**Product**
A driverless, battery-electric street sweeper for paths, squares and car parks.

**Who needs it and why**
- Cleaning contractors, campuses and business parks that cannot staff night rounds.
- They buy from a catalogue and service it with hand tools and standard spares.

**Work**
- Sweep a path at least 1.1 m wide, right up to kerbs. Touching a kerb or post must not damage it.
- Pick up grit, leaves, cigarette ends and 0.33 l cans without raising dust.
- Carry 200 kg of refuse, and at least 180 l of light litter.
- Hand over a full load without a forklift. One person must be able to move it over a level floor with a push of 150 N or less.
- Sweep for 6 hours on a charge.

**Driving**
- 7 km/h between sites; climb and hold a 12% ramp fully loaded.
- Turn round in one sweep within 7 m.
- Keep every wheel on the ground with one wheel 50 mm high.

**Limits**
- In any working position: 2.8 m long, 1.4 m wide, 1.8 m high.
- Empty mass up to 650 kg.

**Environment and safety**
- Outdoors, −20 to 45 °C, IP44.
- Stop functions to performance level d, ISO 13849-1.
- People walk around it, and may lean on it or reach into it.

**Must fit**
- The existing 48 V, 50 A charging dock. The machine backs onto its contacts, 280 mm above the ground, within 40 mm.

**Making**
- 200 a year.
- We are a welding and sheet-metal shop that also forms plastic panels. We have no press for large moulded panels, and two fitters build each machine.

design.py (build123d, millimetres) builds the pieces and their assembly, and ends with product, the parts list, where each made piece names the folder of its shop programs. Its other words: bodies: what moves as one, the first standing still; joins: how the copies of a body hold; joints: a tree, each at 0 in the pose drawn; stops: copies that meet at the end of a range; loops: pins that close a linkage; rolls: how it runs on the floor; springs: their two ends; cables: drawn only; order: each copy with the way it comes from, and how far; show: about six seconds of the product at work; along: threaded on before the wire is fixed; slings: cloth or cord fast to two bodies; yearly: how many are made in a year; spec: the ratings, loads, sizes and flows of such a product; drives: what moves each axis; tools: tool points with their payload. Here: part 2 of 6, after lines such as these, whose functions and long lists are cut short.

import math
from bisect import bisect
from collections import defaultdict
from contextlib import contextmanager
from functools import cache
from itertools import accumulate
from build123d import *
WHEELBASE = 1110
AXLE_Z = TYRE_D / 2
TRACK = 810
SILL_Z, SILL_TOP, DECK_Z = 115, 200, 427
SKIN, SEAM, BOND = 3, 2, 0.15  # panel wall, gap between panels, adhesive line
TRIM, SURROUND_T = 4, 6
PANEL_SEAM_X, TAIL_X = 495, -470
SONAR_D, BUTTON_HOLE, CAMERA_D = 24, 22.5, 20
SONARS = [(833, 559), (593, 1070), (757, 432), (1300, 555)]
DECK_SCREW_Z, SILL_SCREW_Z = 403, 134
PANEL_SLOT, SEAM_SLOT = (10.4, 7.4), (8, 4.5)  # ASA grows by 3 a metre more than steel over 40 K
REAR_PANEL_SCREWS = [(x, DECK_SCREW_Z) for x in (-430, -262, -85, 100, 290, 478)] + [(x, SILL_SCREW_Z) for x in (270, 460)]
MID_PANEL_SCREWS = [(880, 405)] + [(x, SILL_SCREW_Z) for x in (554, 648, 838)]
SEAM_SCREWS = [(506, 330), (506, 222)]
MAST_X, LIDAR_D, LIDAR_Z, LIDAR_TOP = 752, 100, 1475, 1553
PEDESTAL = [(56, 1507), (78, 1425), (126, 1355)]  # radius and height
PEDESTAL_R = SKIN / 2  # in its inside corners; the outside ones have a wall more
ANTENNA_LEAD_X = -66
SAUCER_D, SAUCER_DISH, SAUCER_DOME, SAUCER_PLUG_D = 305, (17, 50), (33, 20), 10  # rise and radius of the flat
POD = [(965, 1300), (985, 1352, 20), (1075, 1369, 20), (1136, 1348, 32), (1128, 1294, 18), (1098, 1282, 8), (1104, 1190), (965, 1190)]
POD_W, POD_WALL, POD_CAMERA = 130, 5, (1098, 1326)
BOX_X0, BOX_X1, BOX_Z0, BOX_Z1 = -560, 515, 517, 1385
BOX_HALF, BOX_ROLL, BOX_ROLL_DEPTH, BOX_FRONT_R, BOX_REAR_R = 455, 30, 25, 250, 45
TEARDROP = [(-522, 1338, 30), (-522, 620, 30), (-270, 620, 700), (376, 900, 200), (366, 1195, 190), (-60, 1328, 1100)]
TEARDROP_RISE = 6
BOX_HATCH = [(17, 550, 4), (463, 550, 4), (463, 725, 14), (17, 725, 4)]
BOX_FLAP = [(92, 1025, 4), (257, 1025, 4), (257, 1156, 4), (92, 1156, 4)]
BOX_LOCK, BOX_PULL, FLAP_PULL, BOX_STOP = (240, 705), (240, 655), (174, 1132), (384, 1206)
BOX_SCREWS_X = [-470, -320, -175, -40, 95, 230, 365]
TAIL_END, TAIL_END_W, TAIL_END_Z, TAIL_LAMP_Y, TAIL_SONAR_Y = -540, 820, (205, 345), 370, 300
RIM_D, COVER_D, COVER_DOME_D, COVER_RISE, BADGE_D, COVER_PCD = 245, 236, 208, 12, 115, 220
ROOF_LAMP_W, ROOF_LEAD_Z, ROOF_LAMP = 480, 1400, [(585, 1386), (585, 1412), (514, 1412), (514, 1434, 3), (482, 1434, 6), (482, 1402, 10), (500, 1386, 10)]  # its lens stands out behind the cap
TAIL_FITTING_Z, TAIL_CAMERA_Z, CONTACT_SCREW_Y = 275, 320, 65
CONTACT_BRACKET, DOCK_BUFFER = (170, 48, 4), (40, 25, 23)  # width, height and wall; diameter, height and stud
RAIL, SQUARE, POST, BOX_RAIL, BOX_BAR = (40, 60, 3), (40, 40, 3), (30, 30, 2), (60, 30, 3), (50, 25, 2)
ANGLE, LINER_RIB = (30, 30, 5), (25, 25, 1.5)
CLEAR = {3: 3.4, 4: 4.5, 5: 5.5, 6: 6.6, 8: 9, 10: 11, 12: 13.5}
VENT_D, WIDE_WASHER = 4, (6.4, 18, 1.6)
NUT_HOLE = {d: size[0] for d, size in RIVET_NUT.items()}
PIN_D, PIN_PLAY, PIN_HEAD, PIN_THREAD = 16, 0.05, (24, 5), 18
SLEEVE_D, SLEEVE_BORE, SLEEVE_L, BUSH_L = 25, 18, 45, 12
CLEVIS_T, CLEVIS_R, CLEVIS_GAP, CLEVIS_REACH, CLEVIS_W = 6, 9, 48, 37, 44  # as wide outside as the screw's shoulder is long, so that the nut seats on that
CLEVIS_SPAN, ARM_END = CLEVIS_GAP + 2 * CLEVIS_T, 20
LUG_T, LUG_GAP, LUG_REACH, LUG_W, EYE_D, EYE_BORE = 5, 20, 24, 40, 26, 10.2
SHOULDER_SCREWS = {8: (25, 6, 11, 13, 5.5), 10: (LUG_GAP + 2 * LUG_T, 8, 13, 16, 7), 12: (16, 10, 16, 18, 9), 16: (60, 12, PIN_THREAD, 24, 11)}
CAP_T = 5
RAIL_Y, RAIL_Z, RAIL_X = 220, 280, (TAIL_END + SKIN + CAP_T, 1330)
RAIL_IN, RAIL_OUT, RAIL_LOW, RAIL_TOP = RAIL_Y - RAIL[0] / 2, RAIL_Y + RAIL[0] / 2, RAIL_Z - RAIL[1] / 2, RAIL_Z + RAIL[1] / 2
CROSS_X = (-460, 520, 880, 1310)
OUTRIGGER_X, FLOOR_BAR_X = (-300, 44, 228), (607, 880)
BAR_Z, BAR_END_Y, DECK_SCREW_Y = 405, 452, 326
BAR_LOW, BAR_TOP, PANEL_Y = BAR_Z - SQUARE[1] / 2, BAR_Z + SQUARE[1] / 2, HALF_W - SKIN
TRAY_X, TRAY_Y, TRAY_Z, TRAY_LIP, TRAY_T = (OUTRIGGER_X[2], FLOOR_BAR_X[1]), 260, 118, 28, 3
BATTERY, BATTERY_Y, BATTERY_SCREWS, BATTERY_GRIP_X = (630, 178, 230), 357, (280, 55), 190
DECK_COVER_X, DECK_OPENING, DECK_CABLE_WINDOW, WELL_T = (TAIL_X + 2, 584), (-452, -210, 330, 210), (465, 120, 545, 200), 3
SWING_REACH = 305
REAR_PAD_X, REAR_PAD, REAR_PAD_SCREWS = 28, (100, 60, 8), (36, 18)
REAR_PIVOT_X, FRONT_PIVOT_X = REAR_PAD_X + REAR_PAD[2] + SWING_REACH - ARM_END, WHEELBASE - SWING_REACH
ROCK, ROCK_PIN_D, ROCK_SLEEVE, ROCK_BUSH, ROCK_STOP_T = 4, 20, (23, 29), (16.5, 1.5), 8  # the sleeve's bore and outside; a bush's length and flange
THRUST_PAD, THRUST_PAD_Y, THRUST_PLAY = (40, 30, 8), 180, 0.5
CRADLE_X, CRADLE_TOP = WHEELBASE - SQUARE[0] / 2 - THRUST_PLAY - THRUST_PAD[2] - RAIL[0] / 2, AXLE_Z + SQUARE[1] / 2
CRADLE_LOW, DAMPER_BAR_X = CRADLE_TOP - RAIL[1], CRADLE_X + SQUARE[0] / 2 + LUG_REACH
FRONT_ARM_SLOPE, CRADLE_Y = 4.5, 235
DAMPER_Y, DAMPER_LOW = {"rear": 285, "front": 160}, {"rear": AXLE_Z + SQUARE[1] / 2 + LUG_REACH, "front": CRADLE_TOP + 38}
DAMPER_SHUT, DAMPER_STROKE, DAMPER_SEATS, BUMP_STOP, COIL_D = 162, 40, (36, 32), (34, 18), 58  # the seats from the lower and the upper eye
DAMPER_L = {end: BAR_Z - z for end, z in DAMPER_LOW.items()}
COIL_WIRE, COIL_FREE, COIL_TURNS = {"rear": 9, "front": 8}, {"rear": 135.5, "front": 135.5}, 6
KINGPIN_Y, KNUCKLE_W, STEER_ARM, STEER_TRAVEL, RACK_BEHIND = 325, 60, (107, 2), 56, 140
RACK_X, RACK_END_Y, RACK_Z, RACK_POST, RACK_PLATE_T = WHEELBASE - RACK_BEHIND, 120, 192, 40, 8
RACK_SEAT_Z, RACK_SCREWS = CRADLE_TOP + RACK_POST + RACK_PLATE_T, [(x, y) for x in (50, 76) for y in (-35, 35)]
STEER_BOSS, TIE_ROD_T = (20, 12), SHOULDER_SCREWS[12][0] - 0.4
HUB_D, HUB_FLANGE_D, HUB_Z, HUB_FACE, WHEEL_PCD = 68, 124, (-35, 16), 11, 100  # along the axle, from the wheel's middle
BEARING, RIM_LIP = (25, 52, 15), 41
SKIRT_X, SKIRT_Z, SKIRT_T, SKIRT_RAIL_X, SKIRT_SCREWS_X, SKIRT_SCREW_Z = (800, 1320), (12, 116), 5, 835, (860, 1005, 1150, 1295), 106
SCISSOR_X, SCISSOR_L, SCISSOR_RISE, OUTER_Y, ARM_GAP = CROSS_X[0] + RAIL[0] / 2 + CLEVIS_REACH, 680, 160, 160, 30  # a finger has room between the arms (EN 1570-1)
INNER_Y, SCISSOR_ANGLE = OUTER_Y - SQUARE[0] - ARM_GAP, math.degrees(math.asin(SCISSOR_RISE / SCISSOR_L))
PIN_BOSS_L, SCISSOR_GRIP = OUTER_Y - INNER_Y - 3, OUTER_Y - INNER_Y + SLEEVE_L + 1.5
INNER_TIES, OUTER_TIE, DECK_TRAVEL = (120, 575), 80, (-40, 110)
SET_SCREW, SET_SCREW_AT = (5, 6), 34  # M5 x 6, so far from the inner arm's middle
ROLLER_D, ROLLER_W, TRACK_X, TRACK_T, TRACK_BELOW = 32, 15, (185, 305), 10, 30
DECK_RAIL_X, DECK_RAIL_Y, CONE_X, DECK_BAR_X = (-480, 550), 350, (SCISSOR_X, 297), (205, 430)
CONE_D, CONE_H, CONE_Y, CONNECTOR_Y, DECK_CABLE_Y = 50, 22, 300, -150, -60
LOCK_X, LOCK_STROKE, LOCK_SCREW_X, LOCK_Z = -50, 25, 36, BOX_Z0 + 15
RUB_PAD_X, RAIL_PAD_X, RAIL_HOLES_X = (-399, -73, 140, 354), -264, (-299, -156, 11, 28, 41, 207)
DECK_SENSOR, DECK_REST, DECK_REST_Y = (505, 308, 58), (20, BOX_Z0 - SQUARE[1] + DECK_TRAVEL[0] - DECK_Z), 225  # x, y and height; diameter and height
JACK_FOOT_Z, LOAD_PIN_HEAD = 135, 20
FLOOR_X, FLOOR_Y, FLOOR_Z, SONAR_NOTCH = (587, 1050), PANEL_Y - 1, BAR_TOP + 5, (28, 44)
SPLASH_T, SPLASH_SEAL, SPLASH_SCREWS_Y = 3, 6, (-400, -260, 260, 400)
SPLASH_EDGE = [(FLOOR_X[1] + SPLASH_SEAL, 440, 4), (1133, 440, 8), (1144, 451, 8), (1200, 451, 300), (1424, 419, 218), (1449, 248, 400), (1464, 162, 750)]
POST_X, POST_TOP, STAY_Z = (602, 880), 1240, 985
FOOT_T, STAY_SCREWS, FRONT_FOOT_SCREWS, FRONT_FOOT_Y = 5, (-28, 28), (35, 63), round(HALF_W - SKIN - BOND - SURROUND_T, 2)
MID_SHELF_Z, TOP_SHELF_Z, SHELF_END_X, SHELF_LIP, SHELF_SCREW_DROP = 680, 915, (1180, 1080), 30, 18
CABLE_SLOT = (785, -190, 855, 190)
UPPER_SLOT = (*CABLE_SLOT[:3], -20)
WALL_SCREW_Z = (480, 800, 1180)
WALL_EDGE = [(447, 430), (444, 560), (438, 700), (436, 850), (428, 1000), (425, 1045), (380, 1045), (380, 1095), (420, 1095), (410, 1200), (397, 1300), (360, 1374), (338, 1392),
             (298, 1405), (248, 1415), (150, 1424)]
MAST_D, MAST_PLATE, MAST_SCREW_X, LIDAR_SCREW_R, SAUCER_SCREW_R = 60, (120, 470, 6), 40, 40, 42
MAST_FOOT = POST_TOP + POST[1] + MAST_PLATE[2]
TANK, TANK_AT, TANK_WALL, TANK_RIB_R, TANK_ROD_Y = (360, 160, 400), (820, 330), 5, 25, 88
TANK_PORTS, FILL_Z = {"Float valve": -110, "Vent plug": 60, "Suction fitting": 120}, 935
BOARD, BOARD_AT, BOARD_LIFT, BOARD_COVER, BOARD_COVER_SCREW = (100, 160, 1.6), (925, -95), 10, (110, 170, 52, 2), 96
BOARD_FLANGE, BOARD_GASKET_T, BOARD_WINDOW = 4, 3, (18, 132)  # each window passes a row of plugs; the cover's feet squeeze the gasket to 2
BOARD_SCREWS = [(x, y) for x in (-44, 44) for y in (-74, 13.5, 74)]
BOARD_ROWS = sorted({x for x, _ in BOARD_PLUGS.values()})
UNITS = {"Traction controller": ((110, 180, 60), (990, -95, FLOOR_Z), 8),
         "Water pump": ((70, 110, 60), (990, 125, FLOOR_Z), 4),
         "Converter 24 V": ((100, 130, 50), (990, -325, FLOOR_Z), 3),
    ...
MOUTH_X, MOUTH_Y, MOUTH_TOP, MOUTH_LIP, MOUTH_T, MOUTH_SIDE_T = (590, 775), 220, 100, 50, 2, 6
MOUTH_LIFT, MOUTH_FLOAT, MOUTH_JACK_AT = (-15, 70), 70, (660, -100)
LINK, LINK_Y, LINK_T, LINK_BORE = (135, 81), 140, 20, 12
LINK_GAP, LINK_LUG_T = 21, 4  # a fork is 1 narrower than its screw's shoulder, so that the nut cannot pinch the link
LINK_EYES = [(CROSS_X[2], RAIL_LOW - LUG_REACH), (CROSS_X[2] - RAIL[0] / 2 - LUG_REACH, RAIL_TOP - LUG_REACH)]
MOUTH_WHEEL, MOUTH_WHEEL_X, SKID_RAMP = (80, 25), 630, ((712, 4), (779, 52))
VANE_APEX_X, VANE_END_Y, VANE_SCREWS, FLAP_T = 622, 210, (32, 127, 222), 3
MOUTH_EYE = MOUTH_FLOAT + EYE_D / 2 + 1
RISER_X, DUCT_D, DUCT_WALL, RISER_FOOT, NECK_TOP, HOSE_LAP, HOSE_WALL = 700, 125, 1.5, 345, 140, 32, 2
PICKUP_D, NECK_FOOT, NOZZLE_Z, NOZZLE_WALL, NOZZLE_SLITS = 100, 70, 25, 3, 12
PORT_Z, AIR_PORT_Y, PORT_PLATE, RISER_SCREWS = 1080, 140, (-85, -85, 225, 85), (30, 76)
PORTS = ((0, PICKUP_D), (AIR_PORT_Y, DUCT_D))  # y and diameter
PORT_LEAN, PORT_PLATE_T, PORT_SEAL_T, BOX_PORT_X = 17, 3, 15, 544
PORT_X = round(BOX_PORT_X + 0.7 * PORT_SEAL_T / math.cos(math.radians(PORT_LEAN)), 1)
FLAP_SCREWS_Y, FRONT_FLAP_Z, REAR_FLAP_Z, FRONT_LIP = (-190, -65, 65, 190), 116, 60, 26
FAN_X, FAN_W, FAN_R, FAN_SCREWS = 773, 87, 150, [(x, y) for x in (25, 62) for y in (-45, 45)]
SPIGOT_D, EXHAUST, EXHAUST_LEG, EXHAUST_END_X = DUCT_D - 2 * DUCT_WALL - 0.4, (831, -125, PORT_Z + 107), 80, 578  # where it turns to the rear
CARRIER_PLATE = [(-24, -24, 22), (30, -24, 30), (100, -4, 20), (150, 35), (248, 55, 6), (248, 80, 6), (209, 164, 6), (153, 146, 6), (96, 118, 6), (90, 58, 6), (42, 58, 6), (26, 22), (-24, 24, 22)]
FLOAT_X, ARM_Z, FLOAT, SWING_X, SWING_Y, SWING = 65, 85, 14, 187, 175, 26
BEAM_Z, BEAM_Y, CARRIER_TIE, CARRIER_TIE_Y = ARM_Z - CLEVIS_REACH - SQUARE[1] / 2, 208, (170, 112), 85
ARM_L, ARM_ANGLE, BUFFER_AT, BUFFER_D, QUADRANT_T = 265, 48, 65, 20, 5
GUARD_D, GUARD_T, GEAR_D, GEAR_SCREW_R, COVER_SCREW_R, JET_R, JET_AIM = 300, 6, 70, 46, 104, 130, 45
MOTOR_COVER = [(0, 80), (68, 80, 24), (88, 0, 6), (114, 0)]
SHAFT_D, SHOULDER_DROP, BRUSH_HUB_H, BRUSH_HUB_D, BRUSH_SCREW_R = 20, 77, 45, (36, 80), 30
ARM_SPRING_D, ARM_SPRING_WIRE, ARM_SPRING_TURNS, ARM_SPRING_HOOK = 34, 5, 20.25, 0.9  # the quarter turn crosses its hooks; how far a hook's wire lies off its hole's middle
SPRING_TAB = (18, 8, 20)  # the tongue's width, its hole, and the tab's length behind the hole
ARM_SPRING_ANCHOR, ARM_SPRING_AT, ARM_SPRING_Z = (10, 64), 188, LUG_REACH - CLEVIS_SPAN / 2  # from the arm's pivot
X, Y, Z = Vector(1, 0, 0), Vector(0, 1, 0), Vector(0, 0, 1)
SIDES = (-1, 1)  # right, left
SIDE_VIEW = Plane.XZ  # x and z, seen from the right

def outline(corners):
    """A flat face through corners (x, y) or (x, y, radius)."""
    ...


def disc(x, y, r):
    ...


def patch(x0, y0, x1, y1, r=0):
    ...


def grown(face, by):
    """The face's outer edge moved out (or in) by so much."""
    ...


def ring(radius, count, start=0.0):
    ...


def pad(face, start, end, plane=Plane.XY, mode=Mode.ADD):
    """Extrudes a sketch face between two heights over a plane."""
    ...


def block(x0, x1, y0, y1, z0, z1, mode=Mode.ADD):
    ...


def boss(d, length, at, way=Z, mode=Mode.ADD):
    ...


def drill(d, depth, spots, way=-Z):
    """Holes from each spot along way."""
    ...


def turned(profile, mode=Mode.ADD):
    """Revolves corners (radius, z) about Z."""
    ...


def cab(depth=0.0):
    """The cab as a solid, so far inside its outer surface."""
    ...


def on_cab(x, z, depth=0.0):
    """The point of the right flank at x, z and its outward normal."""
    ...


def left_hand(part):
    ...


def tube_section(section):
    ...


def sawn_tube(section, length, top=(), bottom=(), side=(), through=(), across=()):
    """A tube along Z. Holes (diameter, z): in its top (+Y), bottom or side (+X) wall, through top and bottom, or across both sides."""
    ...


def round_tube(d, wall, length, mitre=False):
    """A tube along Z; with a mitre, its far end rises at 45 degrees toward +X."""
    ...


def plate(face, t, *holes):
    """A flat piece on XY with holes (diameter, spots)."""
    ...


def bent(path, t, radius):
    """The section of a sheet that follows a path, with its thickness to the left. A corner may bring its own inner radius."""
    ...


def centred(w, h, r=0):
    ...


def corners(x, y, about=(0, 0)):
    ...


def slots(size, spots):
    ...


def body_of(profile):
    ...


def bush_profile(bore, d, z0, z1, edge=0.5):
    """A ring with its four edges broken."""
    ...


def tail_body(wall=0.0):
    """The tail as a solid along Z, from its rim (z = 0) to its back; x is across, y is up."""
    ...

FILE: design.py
def make_tail_cover():
    with BuildPart() as tail:
        add(tail_body())
        add(tail_body(SKIN), mode=Mode.SUBTRACT)
        drill(10, 10, [(side * RAIL_Y, RAIL_Z, TAIL_X - TAIL_END) for side in SIDES])
        drill(14, 10, [(y, z, TAIL_X - TAIL_END) for y, z in ((-TAIL_LAMP_Y, TAIL_FITTING_Z), (0, RAIL_Z), (TAIL_LAMP_Y, TAIL_FITTING_Z))])
        drill(CLEAR[5], 10, [(side * CONTACT_SCREW_Y, RAIL_Z, TAIL_X - TAIL_END) for side in SIDES])
        drill(SONAR_D, 10, [(side * TAIL_SONAR_Y, TAIL_FITTING_Z, TAIL_X - TAIL_END) for side in SIDES])
        drill(CAMERA_D, 10, [(0, TAIL_CAMERA_Z, TAIL_X - TAIL_END)])
    return tail.part


def cover_profile(lift, beyond=0):
    """The wheel cover's skin from the axis to the rim, so far above its underside."""
    shift = lift * 0.13
    return [(0, COVER_RISE + lift), (BADGE_D / 2 + 4 + shift, COVER_RISE + lift), (COVER_DOME_D / 2 + shift, lift), (COVER_D / 2 + beyond, lift)]


def make_wheel_cover():
    with BuildPart() as cover:
        turned(cover_profile(0) + cover_profile(SKIN)[::-1])
        drill(4.5, SKIN, [(x, y, SKIN) for x, y in ring(COVER_PCD / 2, 4, 45)])
    return cover.part


def make_hub_badge():
    with BuildPart() as badge:
        pad(disc(0, 0, BADGE_D / 2), 0, SKIN)
    return badge.part


# ---------------------------------------------------------------- Pedestal, saucer and pod
def pedestal_body(wall=0.0):
    (top_r, top), (waist_r, waist), (foot_r, foot) = PEDESTAL
    with BuildPart() as body:
        turned([(0, foot), (0, top - wall), (top_r - wall, top - wall), (waist_r - wall * 1.1, waist, 90), (foot_r - wall * 1.2, foot)])
        extrude(Plane.XY.offset(top - wall) * patch(-87 + wall, -30 + wall, 0, 30 - wall, 10 - wall), top - wall - foot, dir=-Z, taper=-2)  # houses the lidar's plug
        fillet(body.edges(Select.NEW), PEDESTAL_R + wall)
        fillet(body.faces().sort_by(Axis.Z)[-1].edges(), PEDESTAL_R + SKIN - wall)
    return body.part


def pedestal_hollow():
    """The room inside the pedestal, with the openings for the lidar and the antenna's lead."""
    with BuildPart() as hollow:
        add(pedestal_body(SKIN))
        boss(LIDAR_D + 1, SKIN + 1, (0, 0, PEDESTAL[0][1]), -Z)
        boss(6, SKIN + 1, (ANTENNA_LEAD_X, 0, PEDESTAL[0][1]), -Z)
    return hollow.part


def pedestal_seat():
    return cab(-BOND).moved(Pos(-MAST_X, 0, 0))


def make_pedestal():
    with BuildPart() as pedestal:
        add(pedestal_body())
        add(pedestal_hollow(), mode=Mode.SUBTRACT)
        add(pedestal_seat(), mode=Mode.SUBTRACT)
    return pedestal.part


def lens_profile(rise, flat, beyond=0):
    """The underside of one half of the saucer: a flat top, an arc, and the rim to which the other half is bonded."""
    r, height = SAUCER_D / 2 - 7, rise - SKIN
    slope = 2.2 * math.atan(height / (r - flat))
    corner = r - height / math.tan(slope)
    return [(0, height), (corner, height, round((corner - flat) / math.tan(slope / 2) * 0.8)), (r, 0, 4), (SAUCER_D / 2 + beyond, 0)]


def saucer_half(rise, flat):
    with BuildPart() as half:
        revolve(Plane.XZ * bent(lens_profile(rise, flat), SKIN, 0), Axis.Z)
    return half.part


def make_saucer_dish():
    with BuildPart() as dish:
        add(saucer_half(*SAUCER_DISH))
        drill(4.5, 5, [(x, y, SAUCER_DISH[0]) for x, y in ring(42, 3)])
        drill(6, 6, [(ANTENNA_LEAD_X, 0, SAUCER_DISH[0])])
    return dish.part


def make_saucer_dome():
    with BuildPart() as dome:
        add(saucer_half(*SAUCER_DOME))
        drill(SAUCER_PLUG_D, 10, [(x, y, SAUCER_DOME[0] + 1) for x, y in ring(SAUCER_SCREW_R, 3)])  # a key reaches the saucer's screws through these
    return dome.part


def make_pod():
    x, z = POD_CAMERA
    with BuildPart() as pod:
        pad(outline(POD), -POD_W / 2, POD_W / 2, SIDE_VIEW)
        fillet([e for f in pod.faces().filter_by(Axis.Y) for e in f.edges() if e.center().Z > 1285], 5)
        pad(grown(outline(POD), -POD_WALL), POD_WALL - POD_W / 2, POD_W / 2 - POD_WALL, SIDE_VIEW, Mode.SUBTRACT)
        block(x + 5, x + 29, -53, 53, z - 16, z + 16)
        block(x - 10, x + 50, -50.3, 50.3, z - 13.3, z + 13.3, Mode.SUBTRACT)  # seat of the camera
        add(cab(-BOND), mode=Mode.SUBTRACT)
    return pod.part


# ---------------------------------------------------------------- Box skins
def box_side_body(wall=0.0):
    """The right side of the box as a solid, so far inside its outer surface: rolled edge and raised teardrop."""
    profile = [(BOX_X0 + wall, BOX_Z0 - 70, 40), (BOX_X1 - wall, BOX_Z0 - 70, 40), (BOX_X1 - wall, BOX_Z1 - wall, BOX_FRONT_R - wall), (BOX_X0 + wall, BOX_Z1 - wall, BOX_REAR_R - wall)]
    with BuildPart() as body:
        pad(outline(profile), BOX_HALF - BOX_ROLL - 10, BOX_HALF - wall, SIDE_VIEW)
        fillet(body.faces().sort_by(Axis.Y)[0].edges(), BOX_ROLL - wall)
        extrude(SIDE_VIEW.offset(BOX_HALF - wall) * (grown(outline(TEARDROP), -0.15 * wall) if wall else outline(TEARDROP)), TEARDROP_RISE, taper=73)
    return body.part


def box_side_trim():
    edge = outline([(BOX_X0 - 20, 600), (-505, BOX_Z0), (480, BOX_Z0), (BOX_X1 + 20, 560), (BOX_X1 + 20, BOX_Z1 + 20), (BOX_X0 - 20, BOX_Z1 + 20)])
    return edge - slots(PANEL_SLOT, [(x, BOX_Z0 + 15) for x in BOX_SCREWS_X])


@cache
def plain_box_side():
    with BuildPart() as side:
        pad(box_side_trim() - grown(outline(BOX_HATCH), 1.5), BOX_HALF - BOX_ROLL_DEPTH, BOX_HALF + 20, SIDE_VIEW)
        add(box_side_body(), mode=Mode.INTERSECT)
        add(box_side_body(SKIN), mode=Mode.SUBTRACT)
    return side.part


def make_right_box_side():
    with BuildPart() as side:
        add(plain_box_side())
        pad(grown(outline(BOX_FLAP), 1.5), BOX_HALF - 10, BOX_HALF + 20, SIDE_VIEW, Mode.SUBTRACT)
        drill(BUTTON_HOLE, 20, [(BOX_STOP[0], -BOX_HALF - 10, BOX_STOP[1])], Y)
    return side.part


def make_left_box_side():
    return left_hand(plain_box_side())


# ---------------------------------------------------------------- Pivots and eyes
def clevis_body(width, upper_leg=None):
    """A U about a pin along Z; its base lies toward -X."""
    half, reach = CLEVIS_SPAN / 2, CLEVIS_REACH
    leg = outline([(-reach, -width / 2), (ARM_END + 2, -width / 2, ARM_END), (ARM_END + 2, width / 2, ARM_END), (-reach, width / 2)])
    with BuildPart() as legs:
        pad(leg, -half, 0)
        pad(upper_leg or leg, 0, half)
    with BuildPart() as clevis:
        pad(bent([(60, half), (-reach, half), (-reach, -half), (60, -half)], CLEVIS_T, CLEVIS_R), -150, 150, SIDE_VIEW)
        add(legs.part, mode=Mode.INTERSECT)
        drill(PIN_D, CLEVIS_SPAN, [(0, 0, half)])
    return clevis.part


def make_clevis():
    return clevis_body(CLEVIS_W)


def make_pivot_sleeve():
    return body_of(bush_profile(SLEEVE_BORE, SLEEVE_D, -SLEEVE_L / 2, SLEEVE_L / 2))


def make_pin_boss():
    """It reaches across the gap to the outer arm. A set screw in that gap keeps the pin from turning."""
    with BuildPart() as seat:
        turned(bush_profile(PIN_D, SLEEVE_D, -SLEEVE_L / 2, PIN_BOSS_L - SLEEVE_L / 2))
        drill(SET_SCREW[0], SLEEVE_D / 2, [(0, SLEEVE_D / 2, SET_SCREW_AT)], -Y)
    return seat.part


def make_threaded_boss():
    return body_of(bush_profile(12, SLEEVE_D, -SLEEVE_L / 2, SLEEVE_L / 2))


def make_roller_boss():
    """Takes a KR32 cam follower: a 12 mm seat, then M12 x 1.5."""
    return make_threaded_boss()


def make_stop_boss():
    return body_of(bush_profile(10, SLEEVE_D, -SLEEVE_L / 2, SLEEVE_L / 2))


def make_steering_boss():
    d, length = STEER_BOSS
    return body_of(bush_profile(10, d, 0, length))


def make_scissor_pin():
    """The head bears at z = 0. The shank passes bushes and boss, and ends in an M12 thread behind a relief."""
    r, (head_d, head_h), grip, end = (PIN_D - PIN_PLAY) / 2, PIN_HEAD, SCISSOR_GRIP, -SCISSOR_GRIP - PIN_THREAD
    with BuildPart() as pin:
        turned([(0, head_h), (head_d / 2 - 0.5, head_h), (head_d / 2, head_h - 0.5), (head_d / 2, 0), (r, 0), (r, 0.5 - grip),
                (r - 0.5, -grip), (4.75, -grip), (4.75, -grip - 3), (6, -grip - 3), (6, end + 1.2), (4.8, end), (0, end)])
    return pin.part


def lug_face(reach):
    half = LUG_W / 2
    return outline([(-reach, -half), (half - 4, -half, half - 4), (half - 4, half, half - 4), (-reach, half)])


def make_eye_lug():
    return plate(lug_face(LUG_REACH), LUG_T, (EYE_BORE, [(0, 0)]))


def make_link_eye():
    return plate(lug_face(LUG_REACH), LINK_LUG_T, (EYE_BORE, [(0, 0)]))


# ---------------------------------------------------------------- Frame
def make_frame_rail():
    return sawn_tube(RAIL, RAIL_X[1] - RAIL_X[0])


def make_rail_cap():
    return plate(centred(*RAIL[:2], 4), CAP_T, (8, [(0, 0)]))


def make_cross_member():
    return sawn_tube(RAIL, 2 * RAIL_IN, top=[(VENT_D, RAIL_IN)])


def make_hanger():
    """As wide as the rail, so that its seams run all round."""
    return sawn_tube(SQUARE, RAIL_LOW - AXLE_Z - CLEVIS_REACH, side=[(VENT_D, 8)])


def make_contact_bracket():
    """A channel on the rear cross member. It backs the tail's skin, and the charging contacts are screwed to it."""
    (width, height, t), x0, x1 = CONTACT_BRACKET, TAIL_END + SKIN, CROSS_X[0] - RAIL[0] / 2
    with BuildPart() as bracket:
        pad(bent([(x1, width / 2), (x0, width / 2), (x0, -width / 2), (x1, -width / 2)], t, t), -height / 2, height / 2)
        drill(14, t, [(x0, 0, 0)], X)
        drill(5, t, [(x0, side * CONTACT_SCREW_Y, 0) for side in SIDES], X)
    return bracket.part


def make_well_plate():
    """Shuts the scissor's well toward the tail, and carries the deck cover's rear edge."""
    return plate(patch(-RAIL_IN + 1, RAIL_TOP, RAIL_IN - 1, BAR_TOP), WELL_T)


def make_jack_post():
    return sawn_tube(RAIL, RAIL_LOW - JACK_FOOT_Z + LUG_W / 2)


def make_stub_post():
    return sawn_tube(SQUARE, BAR_LOW - RAIL_TOP, top=[(VENT_D, 20)])


def make_outrigger():
    return sawn_tube(SQUARE, BAR_END_Y - RAIL_IN, top=[(NUT_HOLE[5], DECK_SCREW_Y - RAIL_IN)])


def make_floor_bar():
    return sawn_tube(SQUARE, 2 * BAR_END_Y, side=[(VENT_D, BAR_END_Y)])


def make_bar_cap():
    return plate(centred(*SQUARE[:2], 4), PANEL_Y - BAR_END_Y, (5, [(0, 0)]))


def make_damper_bar():
    half = FRONT_FOOT_Y - FOOT_T
    return sawn_tube(SQUARE, 2 * half, top=[(NUT_HOLE[5], half + y) for y in SPLASH_SCREWS_Y])


def make_bulkhead():
    """Hangs a battery tray; the notch clears the swing arm."""
    return plate(outline([(TRAY_Y - 2, TRAY_Z), (PANEL_Y - 1, TRAY_Z), (PANEL_Y - 1, BAR_LOW), (RAIL_OUT, BAR_LOW), (RAIL_OUT, RAIL_LOW), (TRAY_Y - 2, RAIL_LOW - 18)]), TRAY_T)


def panel_screws(level):
    return [(x, z) for x, z in REAR_PANEL_SCREWS + MID_PANEL_SCREWS if z == level]


def make_battery_tray():
    """Along X about its middle, the outer lip toward +Y. Both lips point down, so that the pack slides straight out."""
    half, middle = (TRAY_X[1] - TRAY_X[0] - TRAY_T) / 2, sum(TRAY_X) / 2
    with BuildPart() as tray:
        pad(bent([(PANEL_Y, 0), (PANEL_Y, TRAY_LIP), (TRAY_Y, TRAY_LIP), (TRAY_Y, 0)], TRAY_T, TRAY_T), -half, half, Plane.YZ)
        drill(CLEAR[8], TRAY_T, [(x, y, TRAY_LIP) for x, y in corners(*BATTERY_SCREWS, (0, BATTERY_Y))])
        drill(NUT_HOLE[5], TRAY_T, [(x - middle, PANEL_Y, z - TRAY_Z) for x, z in panel_screws(SILL_SCREW_Z)], -Y)
    return tray.part


def make_deck_cover():
    with BuildPart() as cover:
        pad(bent([(PANEL_Y, BAR_LOW), (PANEL_Y, DECK_Z), (-PANEL_Y, DECK_Z), (-PANEL_Y, BAR_LOW)], 2, 2), *DECK_COVER_X, Plane.YZ)
        for window in (DECK_OPENING, DECK_CABLE_WINDOW):
            pad(patch(*window, 12), BAR_TOP, DECK_Z, mode=Mode.SUBTRACT)
        drill(CLEAR[6], 2, [(x, side * DECK_SCREW_Y, DECK_Z) for x in OUTRIGGER_X for side in SIDES])
        drill(NUT_HOLE[5], 2 * PANEL_Y, [(x, PANEL_Y, z) for x, z in panel_screws(DECK_SCREW_Z)], -Y)
        drill(NUT_HOLE[5], 2, [(DECK_SENSOR[0] + side * LOCK_SCREW_X, DECK_SENSOR[1], DECK_Z) for side in SIDES])
    return cover.part


def make_seam_strip():
    """Bonded behind the rear panel; the middle panel is screwed to it."""
    (x, top), (_, low) = SEAM_SCREWS
    return plate(patch(PANEL_SEAM_X - 28, low - 14, x + 14, top + 14, 4), SURROUND_T, (5, SEAM_SCREWS))


# ---------------------------------------------------------------- Axles
def make_swing_arm():
    return sawn_tube(SQUARE, SWING_REACH, across=[(SLEEVE_D, ARM_END)])


def front_arm_length():
    return round(ARM_END + (CRADLE_X - RAIL[0] / 2 - FRONT_PIVOT_X) / math.cos(math.radians(FRONT_ARM_SLOPE)), 2)


def make_front_swing_arm():
    """It slopes down to the cradle, under the steering arms."""
    with BuildPart() as arm:
        add(sawn_tube(SQUARE, front_arm_length() + 5, across=[(SLEEVE_D, ARM_END)]))
        split(bisect_by=Plane((0, 0, front_arm_length()), z_dir=(0, math.tan(math.radians(FRONT_ARM_SLOPE)), 1)), keep=Keep.BOTTOM)
    return arm.part


def make_cradle_bar():
    with BuildPart() as bar:
        add(sawn_tube(RAIL, 2 * CRADLE_Y))
        drill(ROCK_SLEEVE[1], RAIL[0], [(RAIL[0] / 2, AXLE_Z - CRADLE_TOP + RAIL[1] / 2, CRADLE_Y)], -X)
    return bar.part


def make_rocker_pin():
    """About the middle of the beam. Its thick end is welded into both walls of the cradle; M16 thread."""
    root, r, shoulder = CRADLE_X - RAIL[0] / 2 - 3 - WHEELBASE, (ROCK_PIN_D - PIN_PLAY) / 2, SLEEVE_L / 2 + ROCK_BUSH[1] + 0.2
    with BuildPart() as pin:
        turned([(0, root), (ROCK_SLEEVE[1] / 2, root), (ROCK_SLEEVE[1] / 2, -shoulder), (r, -shoulder), (r, shoulder - 1), (r - 1, shoulder), (6.6, shoulder), (6.6, shoulder + 3.5),
                (8, shoulder + 3.5), (8, shoulder + 29.5), (6.5, shoulder + 31), (0, shoulder + 31)])
    return pin.part


def make_rocker_sleeve():
    return body_of(bush_profile(*ROCK_SLEEVE, -SLEEVE_L / 2, SLEEVE_L / 2))


def make_rocker_stop():
    """Stands on the cradle and reaches over the beam."""
    tilt, (x0, x1) = math.radians(ROCK), (CRADLE_X + k * (RAIL[0] / 2 - 3) for k in SIDES)
    under = round(AXLE_Z + SQUARE[1] / 2 / math.cos(tilt) + (RAIL_Y + ROCK_STOP_T / 2) * math.tan(tilt), 2)
    return plate(outline([(x0, CRADLE_TOP), (x1, CRADLE_TOP), (x1, under, 5), (WHEELBASE + 12, under), (WHEELBASE + 12, under + 22, 8), (x0, under + 22, 12)]), ROCK_STOP_T)


def make_thrust_pad():
    """Backs the beam when one wheel meets a kerb."""
    return plate(centred(*THRUST_PAD[1:]), THRUST_PAD[0])


def make_damper_lug():
    return plate(lug_face(DAMPER_LOW["front"] - CRADLE_TOP), LUG_T, (EYE_BORE, [(0, 0)]))


def make_axle_pad():
    return plate(centred(*REAR_PAD[:2], 6), REAR_PAD[2], (CLEAR[8], corners(*REAR_PAD_SCREWS)))


def make_front_beam():
    """Thicker in the wall than the other tubes, for jolts at its drilled middle."""
    middle, (w, h, _), wall = KINGPIN_Y + ARM_END, SQUARE, 5
    with BuildPart() as beam:
        pad(centred(w, h, 7) - centred(w - 2 * wall, h - 2 * wall, 3), 0, 2 * middle)
        drill(SLEEVE_D, h + 2, [(0, h / 2 + 1, middle + side * KINGPIN_Y) for side in SIDES], -Y)
        drill(ROCK_SLEEVE[1], w + 2, [(w / 2 + 1, 0, middle)], -X)
    return beam.part


def make_rack_post():
    return sawn_tube(SQUARE, RACK_POST, top=[(VENT_D, RACK_POST / 2)])


def make_rack_plate():
    """Holds the rack behind the beam, over the cradle."""
    return plate(outline([(40, -50, 6), (90, -50, 20), (RACK_BEHIND + 25, -25, 6), (RACK_BEHIND + 25, 25, 6), (90, 50, 20), (40, 50, 6)]), RACK_PLATE_T, (8, RACK_SCREWS))


def make_right_knuckle():
    """A clevis whose upper leg runs on as the steering arm."""
    (back, inward), half = STEER_ARM, KNUCKLE_W / 2
    leg = outline([(-CLEVIS_REACH, -half), (ARM_END + 2, -half, ARM_END), (32, half, 60), (inward + 17, back + 17, 14), (inward - 17, back + 17, 14), (-8, half, 12), (-CLEVIS_REACH, half)])
    with BuildPart() as knuckle:
        add(clevis_body(KNUCKLE_W, leg))
        drill(STEER_BOSS[0], CLEVIS_T, [(inward, back, CLEVIS_SPAN / 2)])
    return knuckle.part


def make_left_knuckle():
    return left_hand(make_right_knuckle())


def make_stub_axle():
    """Seats two 6205 bearings; M16 thread."""
    root, seat, shoulder = KINGPIN_Y + CLEVIS_REACH - TRACK / 2, BEARING[0] / 2 - 0.01, HUB_Z[1] - 1
    with BuildPart() as stub:
        turned([(0, root), (16, root), (16, HUB_Z[0]), (seat, HUB_Z[0]), (seat, shoulder - 1), (seat - 1, shoulder), (6.6, shoulder), (6.6, shoulder + 3.5), (8, shoulder + 3.5),
                (8, shoulder + 29.5), (6.5, shoulder + 31), (0, shoulder + 31)])
    return stub.part


def make_front_hub():
    (z0, z1), seat, width, r, flange = HUB_Z, BEARING[1] / 2 - 0.007, BEARING[2], HUB_D / 2, HUB_FLANGE_D / 2
    with BuildPart() as hub:
        turned([(seat + 0.5, z0), (r - 0.5, z0), (r, z0 + 0.5), (r, 1), (flange - 0.5, 1), (flange, 1.5), (flange, HUB_FACE - 0.5), (flange - 0.5, HUB_FACE), (r, HUB_FACE), (r, z1 - 1),
                (r - 1, z1), (seat + 0.5, z1), (seat, z1 - 0.5), (seat, z1 - width), (seat - 3, z1 - width), (seat - 3, z0 + width), (seat, z0 + width), (seat, z0 + 0.5)])
        drill(10, 10, [(x, y, HUB_FACE) for x, y in ring(WHEEL_PCD / 2, 4)])
    return hub.part


def make_bearing_spacer():
    return body_of(bush_profile(BEARING[0] + 0.4, 32, HUB_Z[0] + BEARING[2], HUB_Z[1] - BEARING[2], 0.3))


def make_rear_spring():
    return round_tube(COIL_D, COIL_WIRE["rear"], DAMPER_L["rear"] - sum(DAMPER_SEATS))


def make_front_spring():
    return round_tube(COIL_D, COIL_WIRE["front"], DAMPER_L["front"] - sum(DAMPER_SEATS))


def make_skirt_rail():
    """An angle along X about its middle; the upright leg hangs at y = 0."""
    half, (w, h, wall) = (SKIRT_X[1] - SKIRT_RAIL_X) / 2, ANGLE
    with BuildPart() as rail:
        pad(outline([(0, 0), (-w, 0), (-w, -wall), (-wall, -wall), (-wall, -h), (0, -h)]), -half, half, Plane.YZ)
        drill(5, wall, [(x - SKIRT_RAIL_X - half, 0, SKIRT_SCREW_Z - CRADLE_LOW) for x in SKIRT_SCREWS_X], -Y)
    return rail.part


def make_guide_skirt():
    """Keeps the swept dirt in the mouth's lane."""
    (x0, x1), (z0, z1) = SKIRT_X, SKIRT_Z
    return plate(outline([(x0, z0, 5), (x1 - 30, z0, 20), (x1, z0 + 50, 20), (x1, z1, 3), (x0, z1, 3)]), SKIRT_T, (CLEAR[5], [(x, SKIRT_SCREW_Z) for x in SKIRT_SCREWS_X]))


def make_skirt_strap():
    return plate(patch(SKIRT_RAIL_X + 5, SKIRT_SCREW_Z - 10, SKIRT_X[1] - 5, SKIRT_SCREW_Z + 10, 3), 3, (CLEAR[5], [(x, SKIRT_SCREW_Z) for x in SKIRT_SCREWS_X]))


# ---------------------------------------------------------------- Scissor and deck
def roller_x(rise):
    return SCISSOR_X + math.sqrt(SCISSOR_L ** 2 - (SCISSOR_RISE + rise) ** 2)


def make_scissor_arm():
    return sawn_tube(SQUARE, SCISSOR_L + 2 * ARM_END, across=[(SLEEVE_D, ARM_END + k * SCISSOR_L / 2) for k in range(3)])


def make_inner_tie():
    return sawn_tube(SQUARE, 2 * INNER_Y - SQUARE[0], top=[(VENT_D, 25)])


def make_outer_tie():
    return sawn_tube(SQUARE, 2 * OUTER_Y - SQUARE[0], top=[(VENT_D, 25)])


def make_roller_track():
    (x0, x1), half, end = TRACK_X, ROLLER_D / 2 + 0.2, round(roller_x(DECK_TRAVEL[1])) - 3
    return plate(patch(x0, -TRACK_BELOW, x1, CLEVIS_REACH, 2) - patch(end, -half, x1 + 1, half) - disc(end, 0, half), TRACK_T)


def make_deck_rail():
    x0, x1 = DECK_RAIL_X
    return sawn_tube(SQUARE, x1 - x0, top=[(NUT_HOLE[5], LOCK_X + side * LOCK_SCREW_X - x0) for side in SIDES], across=[(6, x - x0) for x in RAIL_HOLES_X])


def deck_bar(**holes):
    half = DECK_RAIL_Y - SQUARE[0] / 2
    return sawn_tube(SQUARE, 2 * half, **{where: [(d, half + y) for d, y in spots] for where, spots in holes.items()})


def make_cone_bar():
    return deck_bar(top=[(CLEAR[8], side * CONE_Y) for side in SIDES], bottom=[(d, side * y) for d, y in ((15, CONE_Y), (NUT_HOLE[5], DECK_REST_Y)) for side in SIDES],
                    across=[(16, DECK_CABLE_Y)])


def make_deck_bar():
    return deck_bar(top=[(NUT_HOLE[5], CONNECTOR_Y + side * LOCK_SCREW_X) for side in SIDES], across=[(16, DECK_CABLE_Y)])


def make_deck_end_bar():
    return deck_bar(side=[(VENT_D, 0)])


def make_locating_cone():
    return body_of([(4, 0), (CONE_D / 2 - 0.5, 0), (CONE_D / 2, 0.5), (CONE_D / 2, 6), (8, CONE_H), (4, CONE_H)])


def make_rub_pad():
    return plate(centred(12, 28, 2), 10)

def make_rail_pad():
    return plate(centred(20, 20, 2), 3)


# ---------------------------------------------------------------- Tower
def unit_screws(name):
    """The spots of a unit's screws in its flange."""
    (length, width, _), (x, y, _), _ = UNITS[name]
    return corners(length / 2 - 12, width / 2 + 8, (x, y)) if length > 100 else [(x, y + side * (width / 2 + 8)) for side in SIDES]


def unit_holes(level):
    return [spot for name, (_, place, _) in UNITS.items() if place[2] == level for spot in unit_screws(name)]


def make_tower_floor():
    face = patch(FLOOR_X[0], -FLOOR_Y, FLOOR_X[1], FLOOR_Y, 6) - disc(RISER_X, 0, PICKUP_D / 2 + 2) - patch(*CABLE_SLOT, 12) - Pos(*MOUTH_JACK_AT) * centred(30, LUG_GAP)
    face -= [Pos(SONARS[2][0], side * FLOOR_Y) * centred(*SONAR_NOTCH, 4) for side in SIDES]
    return plate(face, FLOOR_Z - BAR_TOP, (5, unit_holes(FLOOR_Z)), (CLEAR[6], [(TANK_AT[0], TANK_AT[1] + side * TANK_ROD_Y) for side in SIDES]))


def splash_outline():
    return outline([(x, -y, r) for x, y, r in SPLASH_EDGE] + SPLASH_EDGE[::-1])


def splash_screws():
    return [(DAMPER_BAR_X, y) for y in SPLASH_SCREWS_Y]


def make_splash_plate():
    return plate(splash_outline(), SPLASH_T, (CLEAR[6], splash_screws()))


def make_riser_collar():
    """Closes the floor round the riser, and is stretched over it."""
    return plate(centred(PICKUP_D + 24, PICKUP_D + 24, 12) - disc(0, 0, PICKUP_D / 2 - 1.2), 3)


def shelf_holes():
    return [(NUT_HOLE[5], level - SHELF_SCREW_DROP - FLOOR_Z) for level in (MID_SHELF_Z, TOP_SHELF_Z)]


def make_rear_post():
    return sawn_tube(POST, POST_TOP - FLOOR_Z, top=[(NUT_HOLE[5], z - FLOOR_Z) for z in WALL_SCREW_Z], across=shelf_holes())


def make_front_post():
    return sawn_tube(POST, POST_TOP - FLOOR_Z, across=shelf_holes())


def make_head_bar():
    start = POST_X[0] - POST[0] / 2
    return sawn_tube(POST, POST_X[1] - POST_X[0] + POST[0], top=[(NUT_HOLE[5], MAST_X + side * MAST_SCREW_X - start) for side in SIDES])


def shelf_body(level, end, slot, *holes):
    half = RAIL_Y - POST[0] / 2
    with BuildPart() as shelf:
        pad(bent([(half, level - SHELF_LIP), (half, level), (-half, level), (-half, level - SHELF_LIP)], 2, 2), FLOOR_X[0], end, Plane.YZ)
        pad(disc(RISER_X, 0, PICKUP_D / 2 + 2), level - 2, level, mode=Mode.SUBTRACT)
        pad(patch(*slot, 12), level - 2, level, mode=Mode.SUBTRACT)
        for d, spots in ((NUT_HOLE[5], unit_holes(level)), *holes):
            drill(d, 2, [(x, y, level) for x, y in spots])
        drill(CLEAR[6], 2 * half, [(x, half, level - SHELF_SCREW_DROP) for x in POST_X], -Y)
    return shelf.part


def board_posts():
    return [(BOARD_AT[0] + x, BOARD_AT[1] + y) for x, y in BOARD_SCREWS]


def board_cover_screws(x=0, y=0):
    return [(x, y + side * BOARD_COVER_SCREW) for side in SIDES]


def make_middle_shelf():
    return shelf_body(MID_SHELF_Z, SHELF_END_X[0], CABLE_SLOT, (4.2, board_posts()), (NUT_HOLE[5], board_cover_screws(*BOARD_AT)))


def make_upper_shelf():
    return shelf_body(TOP_SHELF_Z, SHELF_END_X[1], UPPER_SLOT, (NUT_HOLE[5], corners(*RISER_SCREWS, (RISER_X, 0))), (CLEAR[5], [(FAN_X + x, AIR_PORT_Y + y) for x, y in FAN_SCREWS]))


def stay_end():
    """Where the right stay meets its foot, and the foot's tilt."""
    point, normal = on_cab(POST_X[0] + POST[0], STAY_Z, SKIN + SURROUND_T + 2 * BOND)
    tilt = round(math.degrees(math.asin(normal.Z)), 1)
    return round(-point.Y - FOOT_T - 0.5, 1), tilt


def shell_feet(side):
    """The places of the two feet to which a surround is screwed, with Z outward, and the heights of their screws."""
    y, tilt = stay_end()
    return [(lying(POST_X[0] + POST[0], side * (y + 0.2), STAY_Z, side * Y) * Rot(-tilt, 0.7 * side, 0), STAY_SCREWS), (lying(DAMPER_BAR_X, side * (FRONT_FOOT_Y - FOOT_T), BAR_Z, side * Y), FRONT_FOOT_SCREWS)]


def shell_screws(side):
    return [foot * Pos(0, height, 0) for foot, heights in shell_feet(side) for height in heights]


def make_shell_stay():
    (y, tilt), start = stay_end(), RAIL_Y - POST[0] / 2
    with BuildPart() as stay:
        pad(tube_section(POST), 0, y - start + 5)
        split(bisect_by=Plane((0, 0, y - start), z_dir=(0, math.tan(math.radians(tilt)), 1)), keep=Keep.BOTTOM)
    return stay.part


def make_stay_foot():
    return plate(centred(40, 2 * STAY_SCREWS[1] + 20, 4), FOOT_T, (CLEAR[6], [(0, y) for y in STAY_SCREWS]))


def make_front_foot():
    return plate(patch(-20, -20, 20, FRONT_FOOT_SCREWS[1] + 10, 4), FOOT_T, (CLEAR[6], [(0, y) for y in FRONT_FOOT_SCREWS]))


def make_back_wall():
    face = outline(WALL_EDGE + [(-y, z) for y, z in WALL_EDGE[::-1]]) - [disc(y, PORT_Z, d / 2 + 1) for y, d in PORTS] - disc(*EXHAUST[1:], DUCT_D / 2 + 1) - disc(0, ROOF_LEAD_Z, 5)
    return plate(face, 2, (CLEAR[6], [(side * RAIL_Y, z) for side in SIDES for z in WALL_SCREW_Z]), (BUTTON_HOLE, [(TANK_AT[1], FILL_Z)]))


def make_mast_plate():
    return plate(centred(*MAST_PLATE[:2], 6), MAST_PLATE[2], (CLEAR[5], corners(MAST_SCREW_X, RAIL_Y)), (20, [(0, 0)]))


def make_mast():
    return round_tube(MAST_D, 2, LIDAR_Z - 5 - MAST_FOOT)


def make_lidar_flange():
    return plate(disc(0, 0, LIDAR_D / 2 - 1), 5, (CLEAR[5], ring(LIDAR_SCREW_R, 3)))


def tank_body(wall=0.0):
    """The tank as a solid, so far inside its outer surface."""
    length, width, height = TANK
    with BuildPart() as body:
        block(wall - length / 2, length / 2 - wall, wall - width / 2, width / 2 - wall, wall, height - wall)
        fillet(body.edges(), 25 - wall)
        drill(2 * (TANK_RIB_R + wall), length, [(-length / 2, side * (width / 2 + TANK_RIB_R - 6), k * height / 3) for side in SIDES for k in (1, 2)], X)  # stiffening grooves
    return body.part


def make_water_tank():
    with BuildPart() as tank:
        add(tank_body())
        add(tank_body(TANK_WALL), mode=Mode.SUBTRACT)
        drill(25, TANK_WALL, [(x, 0, TANK[2]) for x in TANK_PORTS.values()])
    return tank.part


def make_tank_seat():
    """The tank's rounded bottom lies in it."""
    length, width, _ = TANK
    return plate(centred(length + 8, width + 4, 20) - centred(length - 19.4, width - 19.4, 15.3), 5)


def make_tank_bar():
    return plate(centred(40, 2 * TANK_ROD_Y + 26, 6), 8, (CLEAR[6], [(0, side * TANK_ROD_Y) for side in SIDES]))


def make_actuator_board():
    return plate(centred(*BOARD[:2]), BOARD[2], (3.2, BOARD_SCREWS))


def make_board_cover():
    """Keeps spray and dust off the board. The plugs pass its two windows, which split strips then close round the leads."""
    length, width, height, wall = BOARD_COVER
    rim = BOARD_GASKET_T - 1
    with BuildPart() as cover:
        pad(centred(length, width, 5), rim, height)
        pad(grown(centred(length, width, 5), BOARD_FLANGE), rim, rim + 3)
        pad(centred(24, 2 * BOARD_COVER_SCREW + 14, 4), rim, rim + 3)
        for x, y in board_cover_screws():
            pad(Pos(x, y) * centred(24, 12, 4), 0, rim)
        pad(centred(length - 2 * wall, width - 2 * wall, 5 - wall), 0, height - wall, mode=Mode.SUBTRACT)
        for x in BOARD_ROWS:
            pad(Pos(x, 0) * centred(*BOARD_WINDOW, 4), height - wall, height, mode=Mode.SUBTRACT)
        drill(CLEAR[5], rim + 3, [(x, y, rim + 3) for x, y in board_cover_screws()])
    return cover.part


def make_board_gasket():
    rim = centred(*BOARD_COVER[:2], 5)
    return plate(grown(rim, BOARD_FLANGE) - grown(rim, -BOARD_COVER[3]), BOARD_GASKET_T)


# ---------------------------------------------------------------- Mouth and ducts
def make_mouth_hood():
    """Its front lip points up, so that a can passes under the soft flap."""
    (x0, x1), under = MOUTH_X, MOUTH_TOP - MOUTH_T
    with BuildPart() as hood:
        pad(bent([(x1 - MOUTH_T, MOUTH_TOP + FRONT_LIP), (x1 - MOUTH_T, MOUTH_TOP), (x0, MOUTH_TOP), (x0, under - 20)], MOUTH_T, MOUTH_T), MOUTH_SIDE_T - MOUTH_Y, MOUTH_Y - MOUTH_SIDE_T, SIDE_VIEW)
        drill(PICKUP_D + 0.3, MOUTH_T, [(RISER_X, 0, MOUTH_TOP)])
        drill(NUT_HOLE[5], MOUTH_T, [(x1, y, FRONT_FLAP_Z) for y in FLAP_SCREWS_Y], -X)
    return hood.part


def vane_face(side):
    """One wing of the vane, from the apex: X runs along it and Z stands square to its front, with Y up or down as the side has it."""
    run = Vector(MOUTH_X[1] - 10 - VANE_APEX_X, side * VANE_END_Y).normalized()
    return Plane((VANE_APEX_X, 0, REAR_FLAP_Z), x_dir=run, z_dir=side * run.cross(Z))


def make_mouth_vane():
    """A V that gathers air and litter under the neck."""
    x = MOUTH_X[1] - 10
    with BuildPart() as vane:
        pad(bent([(x, -VANE_END_Y), (VANE_APEX_X, 0), (x, VANE_END_Y)], MOUTH_T, MOUTH_T), MOUTH_TOP - MOUTH_LIP, MOUTH_TOP - MOUTH_T)
        for face in map(vane_face, SIDES):
            drill(NUT_HOLE[5], MOUTH_T, [face.from_local_coords((s, 0)) for s in VANE_SCREWS], -face.z_dir)
    return vane.part


def skid_screws():
    return [(MOUTH_WHEEL_X + 65, 40), (MOUTH_X[1] - 25, 62)]


def make_mouth_side():
    x0, ((heel, low), (x1, toe)) = MOUTH_X[0] - 4, SKID_RAMP
    face = outline([(x0, low + 8, 6), (heel - 2, low + 8, 20), (x1, toe + 10, 6), (x1, MOUTH_TOP + 4, 4), (x0, MOUTH_TOP + 4, 4)])
    return plate(face, MOUTH_SIDE_T, (6, skid_screws()), (8, [(MOUTH_WHEEL_X, MOUTH_WHEEL[0] / 2 + 1)]))


def make_mouth_skid():
    """Lifts the mouth onto a step of 45; on the level the wheel behind it carries."""
    x0, (heel, (x1, toe)) = MOUTH_WHEEL_X + MOUTH_WHEEL[0] / 2 + 6, SKID_RAMP
    return plate(outline([(x0, heel[1], 6), (*heel, 20), (x1, toe, 6), (x1, toe + 26, 4), (x0, toe + 26, 4)]), 10, (CLEAR[6], skid_screws()))


def make_front_flap():
    half = MOUTH_Y - MOUTH_SIDE_T - 1
    return plate(patch(-half, 28, half, FRONT_FLAP_Z + 10, 2), FLAP_T, (CLEAR[5], [(y, FRONT_FLAP_Z) for y in FLAP_SCREWS_Y]))


def make_rear_flap():
    """Seals one wing of the vane to the road."""
    return plate(patch(3, 3 - REAR_FLAP_Z, sum(VANE_SCREWS[::2]) - 3, 12, 2), FLAP_T, (CLEAR[5], [(s, 0) for s in VANE_SCREWS]))


def make_vane_strap():
    return plate(patch(12, -10, sum(VANE_SCREWS[::2]) - 12, 10, 3), 3, (CLEAR[5], [(s, 0) for s in VANE_SCREWS]))


def make_flap_strap():
    return plate(patch(10 - MOUTH_Y, FRONT_FLAP_Z - 10, MOUTH_Y - 10, FRONT_FLAP_Z + 10, 3), 3, (CLEAR[5], [(y, FRONT_FLAP_Z) for y in FLAP_SCREWS_Y]))


def make_mouth_neck():
    return round_tube(PICKUP_D, DUCT_WALL, NECK_TOP - NECK_FOOT)


def make_mouth_lug():
    """The mouth hangs in the slot's upper end, and rides up over what its skids and wheels meet."""
    r = EYE_BORE / 2
    return plate(lug_face(MOUTH_EYE) - patch(-MOUTH_FLOAT, -r, 0, r) - [disc(x, 0, r) for x in (-MOUTH_FLOAT, 0)], LUG_T)


def link_ends():
    return [(x - LINK[0], z - LINK[1]) for x, z in LINK_EYES]


def make_link_lug():
    (x0, z0), (x1, z1) = link_ends()
    face = outline([(x1 - 16, MOUTH_TOP), (x0 + 14, MOUTH_TOP), (x0 + 14, z0 + 6, 14), (x1 + 8, z1 + 15, 14), (x1 - 16, z1 + 15, 14)])
    return plate(face, LINK_LUG_T, (EYE_BORE, link_ends()))


def make_mouth_link():
    length = math.hypot(*LINK)
    return plate(disc(0, 0, EYE_D / 2) + disc(length, 0, EYE_D / 2) + patch(0, -9, length, 9), LINK_T, (LINK_BORE, [(0, 0), (length, 0)]))


def make_riser():
    return round_tube(PICKUP_D, DUCT_WALL, PORT_Z - RISER_FOOT, mitre=True)


def port_pipe(d, length, mitre=False):
    """A duct along Z whose near end leans like a port's face; +X is up."""
    with BuildPart() as pipe:
        add(round_tube(d, DUCT_WALL, length + 30, mitre).moved(Pos(0, 0, -30)))
        split(bisect_by=Plane((0, 0, 0), z_dir=(math.tan(math.radians(PORT_LEAN)), 0, 1)), keep=Keep.TOP)
    return pipe.part


def make_port_tube():
    return port_pipe(PICKUP_D, RISER_X - PORT_X, mitre=True)


def make_riser_flange():
    return plate(centred(2 * RISER_SCREWS[0] + 22, 2 * RISER_SCREWS[1] + 22, 10) + disc(0, 0, PICKUP_D / 2 + 8) - disc(0, 0, PICKUP_D / 2 + 0.15), 3, (CLEAR[6], corners(*RISER_SCREWS)))


def make_air_duct():
    return port_pipe(DUCT_D, FAN_X - PORT_X)


def make_port_plate():
    """The ducts pass through it aslant."""
    face, lean = patch(*PORT_PLATE, 20), math.radians(PORT_LEAN)
    for y, d in PORTS:
        r = d / 2 + 0.15
        half = round(r / math.cos(lean) + PORT_PLATE_T * math.tan(lean) / 2, 1)
        face -= Pos(y, 0) * (centred(2 * r, 2 * (half - r)) + [disc(0, k * (half - r), r) for k in SIDES])
    return plate(face, PORT_PLATE_T)


def make_port_seal():
    return plate(patch(*PORT_PLATE, 20) - [disc(y, 0, d / 2 - DUCT_WALL) for y, d in PORTS], PORT_SEAL_T)


def make_exhaust_bend():
    return round_tube(DUCT_D, DUCT_WALL, EXHAUST_LEG, mitre=True)


def make_exhaust_pipe():
    return round_tube(DUCT_D, DUCT_WALL, EXHAUST[0] - EXHAUST_END_X, mitre=True)


# ---------------------------------------------------------------- Brush gear
def make_carrier_plate():
    """The round window lets a key reach the float's stop screw."""
    side = SQUARE[0] + 0.3
    face = outline(CARRIER_PLATE) - [Pos(*spot) * centred(side, side, 4) for spot in ((FLOAT_X, BEAM_Z), CARRIER_TIE)]
    return plate(face, 8, (SLEEVE_D, [(0, 0)]), (16, [(FLOAT_X + BUFFER_AT, ARM_Z)]))


def make_carrier_beam():
    return sawn_tube(SQUARE, 2 * BEAM_Y)


def make_carrier_tie():
    return sawn_tube(SQUARE, 2 * CARRIER_TIE_Y)


def make_float_link():
    return sawn_tube(SQUARE, ARM_END + SWING_X - CLEVIS_REACH - FLOAT_X, across=[(SLEEVE_D, ARM_END), (SLEEVE_D, ARM_END + BUFFER_AT)])


def quadrant(face, angle, hole):
    """Its slot ends a hinge's swing; X is the middle of the swing."""
    arc = Edge.make_circle(BUFFER_AT, start_angle=-angle / 2, end_angle=angle / 2)
    slot = [grown(disc(*tuple(arc @ end)[:2], BUFFER_D / 2), 0.01) for end in (0, 1)]
    band = (disc(0, 0, BUFFER_AT + BUFFER_D / 2 + 0.01) - disc(0, 0, BUFFER_AT - BUFFER_D / 2 - 0.01)) & outline([(0, 0), *((2 * (arc @ end).X, 2 * (arc @ end).Y) for end in (0, 1))])
    return plate(face - band - slot, QUADRANT_T, (hole, [(0, 0)]))


def make_swing_quadrant():
    """It lies under the clevis; each horn carries a spring's tab."""
    x, y = ARM_SPRING_ANCHOR
    half = [(-26, 22, 10), (x - 24, y + 8, 5), (x + 26, y + 8, 10), (BUFFER_AT + 23, 46, 24)]
    return quadrant(outline(half + [(a, -b, r) for a, b, r in half[::-1]]), 2 * SWING, 28)


def make_float_quadrant():
    half = [(-22, 16, 12), (40, 30, 20), (BUFFER_AT + 21, 30, 22)]
    return quadrant(outline(half + [(a, -b, r) for a, b, r in half[::-1]]), FLOAT, SHOULDER_SCREWS[PIN_D][3] + 1)


def make_brush_arm():
    return sawn_tube(SQUARE, ARM_END + ARM_L - GEAR_D / 2 - 22, through=[(SLEEVE_D, ARM_END), (SLEEVE_D, ARM_END + BUFFER_AT)])


def make_brush_guard():
    """Carries the gearmotor, and the safety edge that meets posts and legs; the arm comes in from -X."""
    return plate(disc(0, 0, GUARD_D / 2) - disc(0, 0, GEAR_D / 2 + 0.3), GUARD_T, (6, ring(GEAR_SCREW_R, 4, 45)), (5, ring(COVER_SCREW_R, 3)), (10, [(JET_R, 0)]))


def make_motor_cover():
    with BuildPart() as cover:
        revolve(Plane.XZ * bent(MOTOR_COVER, 1.5, 0), Axis.Z)
        drill(CLEAR[6], 2, [(x, y, 1.5) for x, y in ring(COVER_SCREW_R, 3)])
        drill(14, 24, [(-90.7, 0, 39)], Vector(4, 0, -1))
    return cover.part


def make_brush_hub():
    """For a 20 mm shaft with a 6 mm key (DIN 6885)."""
    (neck, flange), bore = (d / 2 for d in BRUSH_HUB_D), SHAFT_D / 2
    with BuildPart() as hub:
        turned([(bore, 0), (flange - 0.5, 0), (flange, 0.5), (flange, 9.5), (flange - 0.5, 10), (neck, 10), (neck, BRUSH_HUB_H - 0.5), (neck - 0.5, BRUSH_HUB_H), (bore + 0.5, BRUSH_HUB_H),
                (bore, BRUSH_HUB_H - 0.5)])
        block(0, bore + 2.8, -3, 3, 0, BRUSH_HUB_H, Mode.SUBTRACT)
        drill(6, 10, [(x, y, 10) for x, y in ring(BRUSH_SCREW_R, 3, 60)])
    return hub.part


def arm_spring_eyes(side):
    """The holes of a spring's two tabs, on the quadrant and on that side of the arm, from the arm's pivot."""
    x, y = ARM_SPRING_ANCHOR
    return Vector(x, side * y, ARM_SPRING_Z), Vector(ARM_SPRING_AT, side * (SQUARE[0] / 2 + LUG_REACH), ARM_SPRING_Z)


def arm_spring_length():
    anchor, lug = arm_spring_eyes(1)
    return round((lug - anchor).length - 2 * ARM_SPRING_HOOK, 1)


def make_spring_tab():
    """Its tongue points along Y into the spring's hook; it is welded on at -X."""
    (width, bore, back), foot = SPRING_TAB, 5 - LUG_REACH
    r = width / 2
    return plate(outline([(-LUG_REACH, -back), (r, -back, 8), (r, r, r - 1), (-r, r, r - 1), (-r, -6, 4), (foot, -6, 4), (foot, r), (-LUG_REACH, r)]), LUG_T, (bore, [(0, 0)]))


def make_arm_spring():
    return round_tube(ARM_SPRING_D, ARM_SPRING_WIRE, arm_spring_length())
